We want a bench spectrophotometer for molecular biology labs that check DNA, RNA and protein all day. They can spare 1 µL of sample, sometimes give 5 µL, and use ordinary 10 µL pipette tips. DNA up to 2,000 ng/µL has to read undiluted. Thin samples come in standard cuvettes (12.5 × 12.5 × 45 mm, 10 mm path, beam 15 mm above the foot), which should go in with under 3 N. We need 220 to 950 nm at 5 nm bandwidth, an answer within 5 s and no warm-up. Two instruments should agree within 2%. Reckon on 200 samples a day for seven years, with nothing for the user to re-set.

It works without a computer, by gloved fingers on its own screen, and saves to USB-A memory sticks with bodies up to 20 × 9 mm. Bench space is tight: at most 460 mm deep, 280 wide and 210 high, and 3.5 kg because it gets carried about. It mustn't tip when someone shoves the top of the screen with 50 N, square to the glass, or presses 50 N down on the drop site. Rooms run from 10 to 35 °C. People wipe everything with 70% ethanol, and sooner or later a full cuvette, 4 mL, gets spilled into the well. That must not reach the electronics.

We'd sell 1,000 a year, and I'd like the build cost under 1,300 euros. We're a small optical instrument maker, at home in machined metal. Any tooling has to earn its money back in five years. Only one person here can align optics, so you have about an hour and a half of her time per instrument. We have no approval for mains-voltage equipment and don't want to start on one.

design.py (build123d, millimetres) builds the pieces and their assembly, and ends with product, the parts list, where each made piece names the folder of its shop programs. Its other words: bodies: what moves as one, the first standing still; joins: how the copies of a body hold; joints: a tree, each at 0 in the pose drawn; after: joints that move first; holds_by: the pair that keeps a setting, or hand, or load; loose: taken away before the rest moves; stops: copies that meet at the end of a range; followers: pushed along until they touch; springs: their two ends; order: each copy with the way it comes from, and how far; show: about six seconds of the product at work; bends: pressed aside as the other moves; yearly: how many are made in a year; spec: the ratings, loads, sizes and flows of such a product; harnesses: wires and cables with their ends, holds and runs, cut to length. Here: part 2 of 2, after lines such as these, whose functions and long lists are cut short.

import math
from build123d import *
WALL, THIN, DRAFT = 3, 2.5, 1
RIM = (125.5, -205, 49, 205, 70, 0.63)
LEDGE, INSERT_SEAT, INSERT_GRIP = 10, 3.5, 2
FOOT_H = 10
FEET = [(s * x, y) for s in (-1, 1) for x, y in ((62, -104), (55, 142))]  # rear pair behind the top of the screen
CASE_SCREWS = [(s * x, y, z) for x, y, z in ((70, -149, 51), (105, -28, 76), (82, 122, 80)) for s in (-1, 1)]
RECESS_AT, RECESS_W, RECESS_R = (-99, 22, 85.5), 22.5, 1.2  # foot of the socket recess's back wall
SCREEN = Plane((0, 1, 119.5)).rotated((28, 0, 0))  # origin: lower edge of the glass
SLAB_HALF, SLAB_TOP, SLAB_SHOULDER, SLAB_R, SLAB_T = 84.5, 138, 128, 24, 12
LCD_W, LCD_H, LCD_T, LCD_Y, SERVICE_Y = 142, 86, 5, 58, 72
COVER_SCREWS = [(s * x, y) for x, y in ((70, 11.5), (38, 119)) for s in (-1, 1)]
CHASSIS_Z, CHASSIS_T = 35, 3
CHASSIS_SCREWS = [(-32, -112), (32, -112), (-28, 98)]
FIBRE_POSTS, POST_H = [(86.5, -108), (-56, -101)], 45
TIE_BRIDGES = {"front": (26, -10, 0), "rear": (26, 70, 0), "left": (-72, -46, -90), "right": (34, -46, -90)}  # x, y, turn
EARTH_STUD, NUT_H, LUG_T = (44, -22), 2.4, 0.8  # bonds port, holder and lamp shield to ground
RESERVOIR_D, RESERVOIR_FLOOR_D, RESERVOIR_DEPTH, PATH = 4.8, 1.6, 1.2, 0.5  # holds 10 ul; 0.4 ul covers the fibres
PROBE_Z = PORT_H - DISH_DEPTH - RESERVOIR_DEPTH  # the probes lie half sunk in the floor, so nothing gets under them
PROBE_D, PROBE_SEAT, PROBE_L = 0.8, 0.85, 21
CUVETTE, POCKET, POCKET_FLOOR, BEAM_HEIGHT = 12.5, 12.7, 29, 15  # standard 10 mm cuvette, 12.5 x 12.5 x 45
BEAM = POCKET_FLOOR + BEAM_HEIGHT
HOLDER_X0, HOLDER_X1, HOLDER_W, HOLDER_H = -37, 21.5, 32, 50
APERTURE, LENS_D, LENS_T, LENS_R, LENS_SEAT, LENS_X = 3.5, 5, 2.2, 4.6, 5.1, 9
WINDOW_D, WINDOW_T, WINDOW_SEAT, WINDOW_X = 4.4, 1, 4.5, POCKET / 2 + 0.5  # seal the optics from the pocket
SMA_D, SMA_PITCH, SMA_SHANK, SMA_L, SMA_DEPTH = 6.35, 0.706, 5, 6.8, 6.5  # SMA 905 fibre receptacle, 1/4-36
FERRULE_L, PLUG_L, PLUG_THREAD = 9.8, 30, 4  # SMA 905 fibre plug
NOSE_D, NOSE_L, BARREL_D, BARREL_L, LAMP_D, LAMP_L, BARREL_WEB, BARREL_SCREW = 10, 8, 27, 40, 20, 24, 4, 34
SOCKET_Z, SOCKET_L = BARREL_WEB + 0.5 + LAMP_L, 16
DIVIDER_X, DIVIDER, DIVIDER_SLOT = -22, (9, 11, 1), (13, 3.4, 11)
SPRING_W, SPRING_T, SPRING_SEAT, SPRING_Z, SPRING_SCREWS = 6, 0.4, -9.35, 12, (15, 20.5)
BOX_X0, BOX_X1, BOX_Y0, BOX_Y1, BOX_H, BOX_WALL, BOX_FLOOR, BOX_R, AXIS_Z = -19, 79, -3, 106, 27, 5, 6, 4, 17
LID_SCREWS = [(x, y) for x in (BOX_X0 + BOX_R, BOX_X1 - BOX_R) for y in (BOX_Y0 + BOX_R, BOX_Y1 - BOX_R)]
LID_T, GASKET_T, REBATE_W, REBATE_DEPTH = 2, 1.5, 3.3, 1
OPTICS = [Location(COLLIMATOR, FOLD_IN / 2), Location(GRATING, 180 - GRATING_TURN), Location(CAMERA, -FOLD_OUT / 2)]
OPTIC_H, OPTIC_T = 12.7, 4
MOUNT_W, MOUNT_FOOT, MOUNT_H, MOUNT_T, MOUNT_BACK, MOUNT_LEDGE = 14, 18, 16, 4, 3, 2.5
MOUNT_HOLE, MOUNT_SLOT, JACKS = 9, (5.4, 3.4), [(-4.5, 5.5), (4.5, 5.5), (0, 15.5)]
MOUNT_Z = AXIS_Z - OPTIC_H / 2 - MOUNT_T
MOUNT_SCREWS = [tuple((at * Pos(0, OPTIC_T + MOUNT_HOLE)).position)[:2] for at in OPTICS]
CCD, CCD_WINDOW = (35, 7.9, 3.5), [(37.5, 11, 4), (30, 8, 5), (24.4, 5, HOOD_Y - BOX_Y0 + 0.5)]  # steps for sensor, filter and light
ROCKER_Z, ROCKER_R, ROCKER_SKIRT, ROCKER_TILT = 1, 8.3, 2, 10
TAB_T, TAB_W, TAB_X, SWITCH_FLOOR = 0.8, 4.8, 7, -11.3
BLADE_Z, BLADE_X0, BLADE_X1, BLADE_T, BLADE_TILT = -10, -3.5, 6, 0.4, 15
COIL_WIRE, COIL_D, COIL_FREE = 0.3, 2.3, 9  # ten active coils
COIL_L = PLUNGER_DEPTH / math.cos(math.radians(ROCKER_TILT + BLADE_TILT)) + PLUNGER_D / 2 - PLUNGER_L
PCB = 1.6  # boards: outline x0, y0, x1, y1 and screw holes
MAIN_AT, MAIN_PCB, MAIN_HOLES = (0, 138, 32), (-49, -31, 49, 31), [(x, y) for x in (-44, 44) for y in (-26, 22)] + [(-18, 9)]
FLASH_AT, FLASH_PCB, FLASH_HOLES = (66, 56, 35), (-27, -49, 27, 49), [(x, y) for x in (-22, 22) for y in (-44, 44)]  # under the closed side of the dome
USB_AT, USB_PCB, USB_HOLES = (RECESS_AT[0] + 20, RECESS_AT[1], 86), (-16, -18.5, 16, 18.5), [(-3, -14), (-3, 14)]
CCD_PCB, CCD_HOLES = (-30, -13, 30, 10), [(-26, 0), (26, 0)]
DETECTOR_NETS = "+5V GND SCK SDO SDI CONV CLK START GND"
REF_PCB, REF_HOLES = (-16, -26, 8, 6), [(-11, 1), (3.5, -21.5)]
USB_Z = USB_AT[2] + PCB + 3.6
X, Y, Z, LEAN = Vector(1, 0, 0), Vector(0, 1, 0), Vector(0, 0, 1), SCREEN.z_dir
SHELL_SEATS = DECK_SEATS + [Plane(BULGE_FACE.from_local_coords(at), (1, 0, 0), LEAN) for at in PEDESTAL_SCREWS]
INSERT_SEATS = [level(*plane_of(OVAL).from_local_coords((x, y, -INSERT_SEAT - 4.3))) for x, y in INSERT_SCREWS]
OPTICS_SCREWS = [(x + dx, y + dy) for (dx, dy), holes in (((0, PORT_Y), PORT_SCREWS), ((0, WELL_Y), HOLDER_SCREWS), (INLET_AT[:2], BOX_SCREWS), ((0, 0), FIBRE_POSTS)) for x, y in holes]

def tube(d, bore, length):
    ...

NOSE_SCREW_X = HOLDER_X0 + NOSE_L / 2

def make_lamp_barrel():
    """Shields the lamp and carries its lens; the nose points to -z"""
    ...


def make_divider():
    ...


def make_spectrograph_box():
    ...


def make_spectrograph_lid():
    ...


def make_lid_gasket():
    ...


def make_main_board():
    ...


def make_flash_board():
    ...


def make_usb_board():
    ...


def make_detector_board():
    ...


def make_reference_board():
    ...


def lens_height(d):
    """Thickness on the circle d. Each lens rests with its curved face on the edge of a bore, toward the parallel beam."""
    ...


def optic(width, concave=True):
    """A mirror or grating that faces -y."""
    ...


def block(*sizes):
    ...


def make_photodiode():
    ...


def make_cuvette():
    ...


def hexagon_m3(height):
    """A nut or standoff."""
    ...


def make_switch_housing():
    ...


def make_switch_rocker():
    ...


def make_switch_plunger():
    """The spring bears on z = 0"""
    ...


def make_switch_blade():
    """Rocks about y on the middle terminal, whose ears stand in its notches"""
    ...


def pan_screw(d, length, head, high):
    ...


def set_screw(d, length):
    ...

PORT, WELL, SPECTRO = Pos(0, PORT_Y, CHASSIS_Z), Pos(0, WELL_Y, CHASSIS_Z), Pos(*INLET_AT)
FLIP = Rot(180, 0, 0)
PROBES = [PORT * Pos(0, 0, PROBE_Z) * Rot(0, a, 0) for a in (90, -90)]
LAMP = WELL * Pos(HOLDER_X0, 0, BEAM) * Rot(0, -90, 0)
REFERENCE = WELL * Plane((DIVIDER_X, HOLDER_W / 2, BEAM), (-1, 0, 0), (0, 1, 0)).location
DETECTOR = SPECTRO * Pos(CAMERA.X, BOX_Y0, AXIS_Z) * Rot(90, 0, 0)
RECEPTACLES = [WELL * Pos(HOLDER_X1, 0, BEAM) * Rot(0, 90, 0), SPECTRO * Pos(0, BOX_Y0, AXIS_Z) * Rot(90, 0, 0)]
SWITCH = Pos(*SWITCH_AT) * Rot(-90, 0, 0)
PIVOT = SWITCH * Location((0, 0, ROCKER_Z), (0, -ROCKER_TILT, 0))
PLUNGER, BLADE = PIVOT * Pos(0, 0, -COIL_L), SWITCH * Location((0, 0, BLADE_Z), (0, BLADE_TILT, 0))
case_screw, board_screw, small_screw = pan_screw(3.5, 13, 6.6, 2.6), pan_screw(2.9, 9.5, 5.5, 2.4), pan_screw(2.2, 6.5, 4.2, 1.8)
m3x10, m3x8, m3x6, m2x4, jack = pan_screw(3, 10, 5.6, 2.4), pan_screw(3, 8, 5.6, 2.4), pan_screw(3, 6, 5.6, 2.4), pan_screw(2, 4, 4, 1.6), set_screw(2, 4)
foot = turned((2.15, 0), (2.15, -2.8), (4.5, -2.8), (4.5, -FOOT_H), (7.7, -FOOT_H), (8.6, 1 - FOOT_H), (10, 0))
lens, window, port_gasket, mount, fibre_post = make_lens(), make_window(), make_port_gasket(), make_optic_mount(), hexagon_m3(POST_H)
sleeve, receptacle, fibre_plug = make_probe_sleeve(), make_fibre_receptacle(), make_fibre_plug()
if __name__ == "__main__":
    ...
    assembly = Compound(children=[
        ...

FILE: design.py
        WELL * Pos(0, (POCKET - CUVETTE) / 2 - 0.03, POCKET_FLOOR) * make_cuvette(),  # Cuvette-1
        WELL * Pos(DIVIDER_X, 0, HOLDER_H - DIVIDER_SLOT[2] + DIVIDER[1] / 2) * Rot(0, 0, 45) * Rot(90, 0, 0) * Pos(0, 0, DIVIDER_SLOT[1] / 2 - DIVIDER[2]) * make_divider(),  # Beam divider-1
        LAMP * make_lamp_barrel(),  # Lamp barrel-1
        LAMP * Pos(0, 0, BARREL_WEB - 2.5 + lens_height(APERTURE)) * FLIP * lens,  # Lens-1
        WELL * Pos(LENS_X + lens_height(WINDOW_SEAT), 0, BEAM) * Rot(0, -90, 0) * lens,  # Lens-2
        LAMP * Pos(0, 0, BARREL_WEB + 0.5) * tube(LAMP_D - 0.5, 0, LAMP_L),  # Xenon lamp-1
        LAMP * Pos(0, 0, SOCKET_Z) * tube(LAMP_D + 0.1, 0, SOCKET_L),  # Trigger socket-1
        *[at * receptacle for at in RECEPTACLES],  # Fibre receptacle
        *[at * Pos(0, 0, SMA_L) * fibre_plug for at in RECEPTACLES],  # Fibre plug
        *[Pos(x, y, CHASSIS_Z) * fibre_post for x, y in FIBRE_POSTS],  # Fibre post
        SPECTRO * make_spectrograph_box(),  # Spectrograph box-1
        SPECTRO * Pos(0, 0, BOX_H - (REBATE_DEPTH + GASKET_T) / 2) * make_lid_gasket(),  # Lid gasket-1
        SPECTRO * Pos(0, 0, BOX_H) * make_spectrograph_lid(),  # Spectrograph lid-1
        *[SPECTRO * at * Pos(0, OPTIC_T, MOUNT_Z) * mount for at in OPTICS],  # Optic mount
        SPECTRO * OPTICS[0] * Pos(0, 0, AXIS_Z) * optic(OPTIC_H),  # Collimating mirror-1
        SPECTRO * OPTICS[1] * Pos(0, 0, AXIS_Z) * optic(OPTIC_H, False),  # Grating-1
        SPECTRO * OPTICS[2] * Pos(0, 0, AXIS_Z) * optic(30),  # Focusing mirror-1
        DETECTOR * make_detector_board(),  # Detector board-1
        DETECTOR * FLIP * block(*CCD),  # CCD-1
        DETECTOR * FLIP * Pos(0, 0, CCD[2]) * block(28, 6, 1),  # Order filter-1
        REFERENCE * make_reference_board(),  # Reference board-1
        REFERENCE * FLIP * make_photodiode(),
        Pos(*MAIN_AT) * make_main_board(),  # Main board-1
        Pos(*FLASH_AT) * make_flash_board(),  # Flash board-1
        Pos(*USB_AT) * make_usb_board(),  # USB board-1
        SWITCH * make_switch_housing(),  # Switch housing-1
        PIVOT * make_switch_rocker(),  # Switch rocker-1
        PLUNGER * tube(COIL_D, COIL_D - 2 * COIL_WIRE, COIL_L),  # Switch spring-1
        PLUNGER * make_switch_plunger(),  # Switch plunger-1
        BLADE * make_switch_blade(),  # Switch contact blade-1
        *[Pos(x, y, FOOT_H) * foot for x, y in FEET],  # Foot
        *[Pos(x, y, FOOT_H - 2.8) * FLIP * case_screw for x, y in FEET],  # Foot screw
        *[Pos(x, y, z - THIN) * FLIP * case_screw for x, y, z in CASE_SCREWS],  # Case screw
        *[Pos(x, y, CHASSIS_Z) * case_screw for x, y in CHASSIS_SCREWS],  # Chassis screw
        *[at.offset(-THIN).location * FLIP * board_screw for at in SHELL_SEATS],  # Deck screw
        *[at.offset(-INSERT_GRIP).location * FLIP * small_screw for at in INSERT_SEATS],  # Insert screw
        *[SCREEN.location * Pos(x, y, -SLAB_T) * FLIP * small_screw for x, y in COVER_SCREWS],  # Cover screw
        *[Pos(*at) * Pos(x, y, PCB) * board_screw for at, holes in ((MAIN_AT, MAIN_HOLES), (FLASH_AT, FLASH_HOLES)) for x, y in holes],  # Board screw
        *[Pos(*USB_AT) * Pos(x, y) * FLIP * board_screw for x, y in USB_HOLES],  # USB screw
        *[Pos(x, y, CHASSIS_Z - CHASSIS_T) * FLIP * m3x8 for x, y in OPTICS_SCREWS],  # Optics screw
        Pos(*EARTH_STUD, CHASSIS_Z - CHASSIS_T) * FLIP * pan_screw(3, 12, 5.6, 2.4),  # Earth screw-1
        Pos(*EARTH_STUD, CHASSIS_Z) * hexagon_m3(NUT_H),  # Earth nut-1
        Pos(*EARTH_STUD, CHASSIS_Z + NUT_H + LUG_T) * hexagon_m3(4),  # Earth lock nut-1
        *[SPECTRO * Pos(x, y, MOUNT_Z + MOUNT_T) * m3x10 for x, y in MOUNT_SCREWS],  # Mount screw
        *[SPECTRO * at * Pos(x, OPTIC_T + y, BOX_FLOOR + 4) * jack for at in OPTICS for x, y in JACKS],  # Jack screw
        *[SPECTRO * Pos(x, y, BOX_H + LID_T) * m3x8 for x, y in LID_SCREWS],  # Lid screw
        *[DETECTOR * Pos(x, y, PCB) * m3x6 for x, y in CCD_HOLES],  # Detector screw
        *[REFERENCE * Pos(x, y, PCB) * m3x6 for x, y in REF_HOLES],  # Reference screw
        *[WELL * Pos(0, SPRING_SEAT - SPRING_T, z) * Rot(90, 0, 0) * m2x4 for z in SPRING_SCREWS],  # Leaf screw
        WELL * Pos(NOSE_SCREW_X, 0.02 - NOSE_D / 2 - 8, BEAM) * Rot(90, 0, 0) * set_screw(3, 8),  # Barrel set screw-1
        LAMP * Pos(0, -LAMP_D / 2 - 4.05, BARREL_SCREW) * Rot(90, 0, 0) * set_screw(3, 4),  # Socket set screw-1
    ])


def made(folder, material, finish, **more):
    return {"folder": folder, "material": material, "finish": finish, **more}


def bought(name, material, finish, grams, **more):
    return {"bought": name, "material": material, "finish": finish, "grams": grams, **more}


def copies(name, count):
    return [f"{name}-{n + 1}" for n in range(count)]


def put(names, way, travel=30):
    return {"put": [names] if isinstance(names, str) else names, "from": list(way), "travel": travel}


def point(at, x=0, y=0, z=0):
    return list((at * Pos(x, y, z)).position)


def thread(male, d, pitch, z0, z1):
    return {"male": male, "d": d, "pitch": pitch, "from": [0, 0, z0], "to": [0, 0, z1]}


def socket(name, ref, **more):
    return {"board": f"{name} board-1", "ref": ref, **more}


def ties(high, *names):
    return {name: {"tie": "Chassis-1", "at": [x, y, CHASSIS_Z + high], "along": Y.rotate(Axis.Z, turn)} for name, (x, y, turn) in TIE_BRIDGES.items() if name in names}


def taped(*at):
    """Under the dome; the loop from here lets the top stand on edge beside the base."""
    return {"tape": {"by": "tape", "on": "Shell-1", "at": at, "along": Y}}


def harness(name, after, start, end, holds, via, wires, cover=None):
    """Wires run pin for pin from start to end."""
    run = ["a", *via, "b"]
    return {"name": name, "after": after, "ends": {"a": start, "b": end}, "holds": holds, "runs": [{"via": run, "cover": cover} if cover else run],
            "wires": [[net, f"a.{n}", f"b.{n}", size, amps] for n, (net, size, amps) in enumerate(wires, 1)]}


def fibre(name, n, tape_z, along, via):
    """A probe's pigtail, taped to its post so that its bend stays as calibrated: R 29 or more, 260 x the glass."""
    (x, y), plug = FIBRE_POSTS[n], RECEPTACLES[n]
    return {"name": name, "after": f"Fibre plug-{n + 1}", "holds": {"post": {"by": "tape", "on": f"Fibre post-{n + 1}", "at": [x + math.copysign(4, x), y, tape_z], "along": along}},
            "ends": {"probe": {"on": PROBE_PARTS[n][2], "by": "lead", "at": point(PROBES[n], z=PATH / 2 + PROBE_L), "out": PROBES[n].z_axis.direction},
                     "plug": {"on": f"Fibre receptacle-{n + 1}", "drawn": f"Fibre plug-{n + 1}", "by": "SMA", "at": point(plug, z=SMA_L + PLUG_L), "out": plug.z_axis.direction}},
            "runs": [["probe", *via, "plug"]], "cables": [{"kind": "fibre", "d": 2, "from": "probe", "to": "plug"}]}


IVORY, BLACK, ANODISED, STAINLESS = "#d8d7cf plastic", "#161616 plastic", "black anodised", "stainless steel"
PROBE_PARTS = [("Probe sleeve-1", "Probe-1", "Probe core-1"), ("Probe sleeve-2", "Pickup probe-1", "Pickup core-1")]
ROCKER = f"snap-in on-off rocker switch for panels to 2.5 mm, 250 V 6 A, with compression spring {COIL_WIRE} x {COIL_D} x {COIL_FREE} (1.03 N/mm, preload 2.9 N), operating force 3 N"
SWITCH_PARTS = [f"Switch {name}-1" for name in ("housing", "rocker", "spring", "plunger", "contact blade")]
FLASH_LAMP = "xenon flash lamp 20 mm, 400 V 2 W, UV window, with potted trigger socket and leads"
product = {
    "name": "Micro-volume UV-Vis spectrophotometer with cuvette port",
    "yearly": 1000,
    "pieces": {
        "Base": made("base", "ABS", BLACK),
        "Shell": made("shell", "PC-ABS", IVORY),
        "Deck": made("deck", "PC-ABS", IVORY),
        "Screen cover": made("screen_cover", "PC-ABS", IVORY),
        "Sample insert": made("insert", "PBT-GF30", BLACK),
        "Badge": made("badge", "stainless steel 304", STAINLESS),
        "Insert gasket": made("insert_gasket", "foam", "black foam"),
        "Port gasket": made("port_gasket", "foam", "black foam"),
        "Lid gasket": made("lid_gasket", "foam", "black foam"),
        "Chassis": made("chassis", "mild steel S235", "zinc steel"),
        "Drop port": made("drop_port", "stainless steel 316", STAINLESS),
        "Probe": made("probe", "stainless steel 316", STAINLESS),
        "Pickup probe": made("pickup_probe", "stainless steel 316", STAINLESS),
        "Probe sleeve": made("probe_sleeve", "stainless steel 316", STAINLESS),
        "Cuvette holder": made("cuvette_holder", "aluminium 6061-T6", ANODISED),
        "Leaf spring": made("leaf_spring", "stainless spring steel 301", STAINLESS, flexible=True),
        "Bay cover": made("bay_cover", "stainless steel 304", STAINLESS),
        "Drain tube": made("drain_tube", "stainless steel 316", STAINLESS),
        "Window": made("window", "quartz glass", "clear"),
        "Beam divider": made("divider", "quartz glass", "clear"),
        "Lamp barrel": made("lamp_barrel", "aluminium 6061-T6", ANODISED),
        "Spectrograph box": made("spectrograph_box", "aluminium 6061-T6", ANODISED),
        "Spectrograph lid": made("spectrograph_lid", "aluminium 5052-H32", ANODISED),
        "Optic mount": made("optic_mount", "aluminium 6061-T6", ANODISED),
        **{f"{name} board": made(f"{name.lower()}_board", "FR4", "green plastic") for name in ("Main", "Flash", "USB", "Detector", "Reference")},
        "Touchscreen": bought("colour LCD display module with capacitive touch glass, serial controller and leads, 5 V 2.5 W", "glass", "#0b0b0d plastic", 240),  # ordered with this glass outline and side socket
        "Xenon lamp": bought(FLASH_LAMP, "glass", "clear", 10),
        "Trigger socket": bought(FLASH_LAMP, "PBT", BLACK, 18),
        "Lens": bought("singlet lens 5 mm, plano-convex, f 10 mm, fused silica", "quartz glass", "clear", 0.1),
        "Probe core": bought("silica optical fibre bundle pigtail, 7 x 100/110 um, UV grade, fused ends", "quartz glass", "clear", 0.01),  # the jackets, bonded over the sleeves, stand under harnesses
        "Pickup core": bought("silica optical fibre pigtail 100/110 um, UV grade, bare end", "quartz glass", "clear", 0.001),
        "Fibre receptacle": bought("SMA 905 fibre receptacle 1/4-36 with hexagon flange", "stainless steel 303", STAINLESS, 2.4,
                                   threads=[thread(True, SMA_D, SMA_PITCH, 0, -SMA_SHANK), thread(True, SMA_D, SMA_PITCH, 1.3, SMA_L)]),
        "Fibre plug": bought("SMA 905 fibre plug with boot", "stainless steel 303", STAINLESS, 4, threads=[thread(False, SMA_D, SMA_PITCH, -PLUG_THREAD, 0)]),
        "Collimating mirror": bought("concave mirror 12.7 x 12.7, f 75 mm, UV aluminium", "glass", "chrome", 1.7),
        "Focusing mirror": bought("concave mirror 30 x 12.7, f 75 mm, UV aluminium", "glass", "chrome", 4),
        "Grating": bought("reflection grating 12.7 x 12.7, 300 lines/mm, blaze 300 nm", "glass", "chrome", 1.6),
        "CCD": bought("linear image sensor S8378-1024Q, 1024 pixels of 25 x 500 um, quartz window, DIP-8, 5 V 0.03 W", "ceramic", "dark grey plastic", 3),
        "Order filter": bought("order-sorting filter 28 x 6 x 1", "quartz glass", "clear", 0.5),
        "Photodiode": bought("UV silicon photodiode, TO-18", "steel", "nickel", 0.4),
        "Switch housing": bought(ROCKER, "pa66", "black plastic", 2.45),
        "Switch rocker": bought(ROCKER, "pa66", "black plastic", 0.9),
        "Switch spring": bought(ROCKER, "spring steel", "steel", 0.04),
        "Switch plunger": bought(ROCKER, "brass", "nickel", 0.15),
        "Switch contact blade": bought(ROCKER, "brass", "silver", 0.16),
        "Cuvette": bought("cuvette 12.5 x 12.5 x 45, 10 mm path", "quartz glass", "clear", 6, prop=True),
        "Foot": bought("rubber foot 20 x 10, screw hole M4, 9 kg", "rubber", "black rubber", 3.4),
        "Fibre post": bought("hexagon standoff M3 x 45, female-female, 5.5 across flats, brass", "brass", "brass", 9.3, threads=[thread(False, 3, 0.5, 0, 8), thread(False, 3, 0.5, POST_H, POST_H - 8)]),
        "Leaf screw": {"bought": "ISO7045 M2x4", "material": "stainless steel 316", "finish": STAINLESS},
        "Earth nut": {"bought": "ISO4032 M3"},
        "Earth lock nut": {"bought": "ISO10511 M3"},
        **{f"{name} screw": {"bought": size} for size, names in (
            ("TAPPING 3.5x13", ("Foot", "Case", "Chassis")), ("TAPPING 2.9x9.5", ("Deck", "Board", "USB")), ("TAPPING 2.2x6.5", ("Insert", "Cover")),
            ("ISO7045 M3x10", ("Mount",)), ("ISO7045 M3x8", ("Optics", "Lid")), ("ISO7045 M3x6", ("Detector", "Reference")), ("ISO4026 M2x4", ("Jack",)),
            ("ISO7045 M3x12", ("Earth",)), ("ISO4026 M3x8", ("Barrel set",)), ("ISO4026 M3x4", ("Socket set",))) for name in names},
    },
    "bodies": {"frame": [], "cuvette": ["Cuvette-1"], "rocker": ["Switch rocker-1", "Switch spring-1"], "plunger": ["Switch plunger-1"], "blade": ["Switch contact blade-1"]},
    "joins": [  # glue is adhesive tape at screen, badge and bay cover, and heat-cured optical epoxy elsewhere, flush and out of the beam; soldered leads aren't drawn
        *[[a, b, "glue"] for a, b in (
            ("Touchscreen-1", "Deck-1"), ("Badge-1", "Deck-1"), ("Beam divider-1", "Cuvette holder-1"), ("Lens-1", "Lamp barrel-1"), ("Lens-2", "Cuvette holder-1"),
            ("Window-1", "Cuvette holder-1"), ("Window-2", "Cuvette holder-1"), ("Drain tube-1", "Cuvette holder-1"), ("Order filter-1", "CCD-1"),
            ("Bay cover-1", "Cuvette holder-1"), ("Collimating mirror-1", "Optic mount-1"), ("Grating-1", "Optic mount-2"), ("Focusing mirror-1", "Optic mount-3"))],
        *[[a, b, "glue"] for sleeve, probe, core in PROBE_PARTS for a, b in ((core, probe), (probe, sleeve), (probe, "Drop port-1"), (sleeve, "Drop port-1"))],
        ["CCD-1", "Detector board-1", "solder"], ["Photodiode-1", "Reference board-1", "solder"], ["Switch housing-1", "Base-1", "snap"],
    ],
    "joints": [
        {"name": "cuvette", "type": "slide", "on": "frame", "moves": "cuvette", "at": point(WELL, z=POCKET_FLOOR), "axis": Z, "range": [0, 45], "loose": True},
        {"name": "power", "type": "hinge", "on": "frame", "moves": "rocker", "at": point(PIVOT), "axis": -Z, "range": [0, 2 * ROCKER_TILT], "holds_by": ["Switch plunger-1", "Switch contact blade-1"]},
        {"name": "plunger", "type": "slide", "on": "rocker", "moves": "plunger", "at": point(PLUNGER), "axis": PIVOT.z_axis.direction, "range": [0, 1]},
        {"name": "blade", "type": "hinge", "on": "frame", "moves": "blade", "at": point(BLADE), "axis": Z, "range": [0, 2 * BLADE_TILT]},
    ],
    "stops": [{"joint": "cuvette", "at": 0, "between": ["Cuvette-1", "Cuvette holder-1"]},
              *[{"joint": "power", "at": at, "between": ["Switch rocker-1", "Switch housing-1"]} for at in (0, 2 * ROCKER_TILT)],
              *[{"joint": "blade", "at": at, "between": ["Switch contact blade-1", "Switch housing-1"]} for at in (0, 2 * BLADE_TILT)]],
    "followers": [{"joint": "plunger", "between": ["Switch plunger-1", "Switch contact blade-1"], "toward": -1},
                  {"joint": "blade", "between": ["Switch contact blade-1", "Switch plunger-1"], "toward": 1}],
    "springs": [{"copy": "Switch spring-1", "from": ["rocker", point(PIVOT)], "to": ["plunger", point(PLUNGER)]}],
    "bends": [["Leaf spring-1", "Cuvette-1"]],
    "harnesses": [
        harness("Switch", "Switch housing-1", socket("Main", "J3"), {"on": "Switch housing-1", "by": "spade 4.8", "at": point(SWITCH, z=-20), "out": -Y, "pins": {"1": point(SWITCH, z=-20), "2": point(SWITCH, TAB_X, z=-20)}},
                {}, [190, [15, 124, 52], [-25, 132, 60]], [("FUSED", "AWG22 red", 1), ("SWITCHED", "AWG22 orange", 1)]),
        harness("Flash", "Switch housing-1", socket("Main", "J4"), socket("Flash", "J1"), {}, [60, [52, 110, 62]],
                [("+12V", "AWG24 red", 0.3), ("GND", "AWG24 black", 0.3), ("HOLD", "AWG24 white", 0.01), ("FIRE", "AWG24 yellow", 0.01)]),
        {"name": "Lamp", "after": "Optics screw-1", "holds": ties(2.6, "left", "right"),
         "ends": {"lamp": {"on": "Trigger socket-1", "by": "lead", "at": point(LAMP, z=SOCKET_Z + SOCKET_L), "out": -X, "row": Z, "pitch": 3}, "board": socket("Flash", "J2", after="Chassis screw-1"),
                  "stud": {"on": "Earth nut-1", "by": "ring M3", "at": [*EARTH_STUD, CHASSIS_Z + NUT_H], "out": X, "row": Z}},
         "runs": [{"via": ["lamp", 85, [-99, -68, 68], [-94, -48, 42], "left", 110, "right", 75, [60, -36, 39], "board"], "cover": "sleeve"}, ["board", 41, [70, -12, 42], "stud"]],
         "wires": [["ANODE", "lamp.1", "board.1", "AWG22 red silicone 600 V", 1.5], ["GND", "lamp.2", "board.2", "AWG22 black silicone 600 V", 1.5],
                   ["TRIGGER", "lamp.3", "board.3", "AWG22 white silicone 600 V", 0.1], ["GND", "board.2", "stud.1", "AWG22 green"]]},
        harness("Detector", "Optics screw-1", socket("Detector", "J1"), socket("Main", "J7", after="Chassis screw-1"), ties(1.9, "front", "rear"), [55, [12, -35, 46], "front", 83, "rear", 55, [24, 102, 50]],
                [(net, f"AWG28 {colour}", 0.03) for net, colour in zip(DETECTOR_NETS.split(), ("red", "black", "yellow", "green", "blue", "orange", "white", "grey", "brown"))]),
        harness("Reference", "Optics screw-1", socket("Reference", "J1"), socket("Detector", "J2"), {}, [48, [-26, -38, 54]],
                [(net, f"AWG28 {colour}", 0.01) for net, colour in (("+5VA", "red"), ("GND", "black"), ("REF", "white"))], "twisted"),
        harness("Stick", "Deck screw-1", socket("USB", "J2"), socket("Main", "J5"), taped(-40, 45, 111.5), [45, "tape", 220, [-50, 80, 100], [-70, 60, 72], [-45, 30, 68], [-22, 60, 68], [-18, 100, 68]],
                [("VBUS", "AWG26 red", 0.5), ("STICK_DM", "AWG28 white", 0.01), ("STICK_DP", "AWG28 green", 0.01), ("GND", "AWG26 black", 0.5)], "twisted"),
        harness("Screen", "Deck screw-1", {"on": "Touchscreen-1", "by": "lead", "at": point(SCREEN.location, 0, SERVICE_Y - 20, -8.1), "out": -SCREEN.y_dir, "row": X, "pitch": 1.25}, socket("Main", "J6"), taped(-48, 45, 110),
                [155, point(SCREEN.location, 0, 8, -8), [-10, -6, 100], [-40, 10, 100], "tape", 250, [-40, 85, 100], [-15, 50, 85], [-10, 5, 70], [10, 20, 68], [0, 100, 68]],
                [("+5V", "AWG26 red", 0.5), ("GND", "AWG26 black", 0.5), ("LCD_RESET", "AWG28 blue", 0.01), ("LCD_TX", "AWG28 yellow", 0.01), ("LCD_RX", "AWG28 green", 0.01)], "sleeve"),
        fibre("Feed fibre", 0, 77, Y, [89, "post", 50.7]),
        fibre("Return fibre", 1, 63, [0, 1, -0.35], [63, [-49, -128, 72], "post", 49]),
    ],
    "spec": {
        "size": [2 * RIM[0], 410, None], "grams": 3000, "volts": 12, "watts": 8,
        "mates": [["Cuvette holder-1", "cuvette holder"]], "wetted": ["Drop port-1", "Probe-1", "Probe core-1", "Pickup probe-1", "Pickup core-1"], "meets": ["water", "ethanol"], "range_c": [5, 40],
        "loads": [{"on": "Touchscreen-1", "newtons": 10, "way": -LEAN, "at": point(SCREEN.location, y=LCD_Y)}, {"on": "Drop port-1", "newtons": 50, "way": -Z},
                  {"on": "Deck-1", "newtons": 50, "way": -LEAN, "at": point(SCREEN.location, y=SLAB_TOP - 6)}],
        "acts": [
            {"act": "switch on", "joint": "power", "from": 0, "to": 20, "grip": "Switch rocker-1", "at": point(SWITCH, 6, z=4.4), "hold": "Base-1",
             "by": ["Switch spring-1", ["Switch plunger-1", "Switch contact blade-1"]], "curve": [[0, 3], [6.5, 2.5], [10, 0.8], [13.5, -0.6], [19.5, -1], [20, 3]], "source": "worked"},
            {"act": "pipette a drop", "mate": "tip 10", "at": point(PORT, z=PROBE_Z), "hold": "Drop port-1", "by": ["reservoir floor"], "curve": [[0, 0], [9.9, 0], [10, 1]], "source": "usual"},
            {"act": "cuvette in", "joint": "cuvette", "from": 45, "to": 0, "grip": "Cuvette-1", "at": point(WELL, y=-5.6, z=POCKET_FLOOR + 45), "hold": "Base-1",
             "by": [["Leaf spring-1", "Cuvette-1"], ["Cuvette-1", "Cuvette holder-1"]], "curve": [[45, 0], [12, 0], [10.5, 1.8], [9, 1.1], [0, 1.1]], "source": "worked"},
            {"act": "cuvette out", "joint": "cuvette", "from": 0, "to": 45, "grip": "Cuvette-1", "at": point(WELL, z=POCKET_FLOOR + 42), "hold": "Base-1",
             "by": [["Leaf spring-1", "Cuvette-1"], ["Cuvette-1", "Cuvette holder-1"]], "curve": [[0, 1.2], [9, 1.2], [11, 0.1], [45, 0.1]], "source": "worked"},
            {"act": "plug in a memory stick", "mate": "USB-A plug", "at": [*RECESS_AT[:2], USB_Z], "hold": "Shell-1", "by": ["the socket's contact springs"], "curve": [[0, 0], [3, 15], [9, 10]], "source": "usual"},
        ],
    },
    "order": [
        # Each probe is bonded and its end polished by hand, then set in the port against a gauge of the path's length, and turned for the most light.
        *[{"group": f"probe {n + 1}", "steps": [put(name, way) for name in PROBE_PARTS[n]]} for n, way in enumerate((X, -X))],
        {"group": "port", "steps": [put("Drop port-1", Z), put("@probe 1", X), put("@probe 2", -X)]},
        {"group": "lamp", "steps": [put("Lamp barrel-1", Z), put("Lens-1", -X, 50), put(["Xenon lamp-1", "Trigger socket-1"], -X, 50), put("Socket set screw-1", -Y)]},
        {"group": "reference", "steps": [put("Reference board-1", Z), put("Photodiode-1", -Y)]},
        {"group": "holder", "steps": [
            put("Cuvette holder-1", Z), put("Window-1", -X, 40), put("Window-2", X), put("Drain tube-1", -Z),
            put("Beam divider-1", Z), put("Lens-2", X), put("Fibre receptacle-1", X), put("Leaf spring-1", -Y), put(copies("Leaf screw", 2), -Y),
            put("Bay cover-1", -Y), put("@lamp", -X), put("Barrel set screw-1", -Y), put("@reference", Y), put(copies("Reference screw", 2), Y)]},
        {"group": "detector", "steps": [put("Detector board-1", Z), put("CCD-1", Y), put("Order filter-1", Y)]},
        *[{"group": name, "steps": [put(f"Optic mount-{n + 1}", Z), put(copies("Jack screw", 9)[3 * n:3 * n + 3], Z), put(f"{name}-1", -OPTICS[n].y_axis.direction)]}
          for n, name in enumerate(("Collimating mirror", "Grating", "Focusing mirror"))],
        # The mounts are aligned on the live spectrum of a line lamp, and locked before the lid goes on.
        {"group": "spectrograph", "steps": [
            put("Spectrograph box-1", Z), put("@Collimating mirror", Z), put("@Grating", Z), put("@Focusing mirror", Z), put(copies("Mount screw", 3), Z),
            put("Fibre receptacle-2", -Y), put("@detector", -Y), put(copies("Detector screw", 2), -Y), put("Lid gasket-1", Z), put("Spectrograph lid-1", Z), put(copies("Lid screw", 4), Z)]},
        {"group": "optics", "steps": [
            put("Chassis-1", Z), put("Earth screw-1", -Z), put("Earth nut-1", Z),
            put("@port", Z), put("@holder", Z), put("@spectrograph", Z, 60), put(copies("Fibre post", 2), Z, 60), put(copies("Optics screw", len(OPTICS_SCREWS)), -Z),
            put("Earth lock nut-1", Z), put("Fibre plug-1", X), put("Fibre plug-2", -Y, 15)]},
        {"group": "deck", "steps": [
            put("Deck-1", Z), {"put": ["Touchscreen-1"], "path": [LEAN * 1.3, X * -4.2, LEAN * 40]}, put("Screen cover-1", -LEAN), put(copies("Cover screw", 4), -LEAN),
            put("Badge-1", LEAN), put("Insert gasket-1", Z), put("Sample insert-1", Z), put(copies("Insert screw", 4), -Z)]},
        {"group": "top", "steps": [put("Shell-1", Z), put("USB board-1", -Z, 60), put(copies("USB screw", 2), -Z, 60), put("@deck", LEAN, 60), put(copies("Deck screw", len(SHELL_SEATS)), -LEAN, 60)]},
        put("Base-1", Z), put(copies("Foot", 4), -Z), put(copies("Foot screw", 4), -Z),
        put(["Main board-1", "Flash board-1"], Z, 80), put(copies("Board screw", len(MAIN_HOLES + FLASH_HOLES)), Z, 80), put(SWITCH_PARTS, Y, 60),
        put("@optics", Z, 80), put(copies("Chassis screw", 3), Z, 80), put(copies("Port gasket", 2), Z),
        put("@top", Z, 80), put(copies("Case screw", 6), -Z, 100), put("Cuvette-1", Z, 50),
    ],
    "show": [{"move": {"power": 20}, "seconds": 0.5}, {"light": True, "seconds": 1}, {"move": {"cuvette": 45}, "seconds": 1.5}, {"move": {"cuvette": 0}, "seconds": 1.5}, {"light": True, "seconds": 1.5}],
}
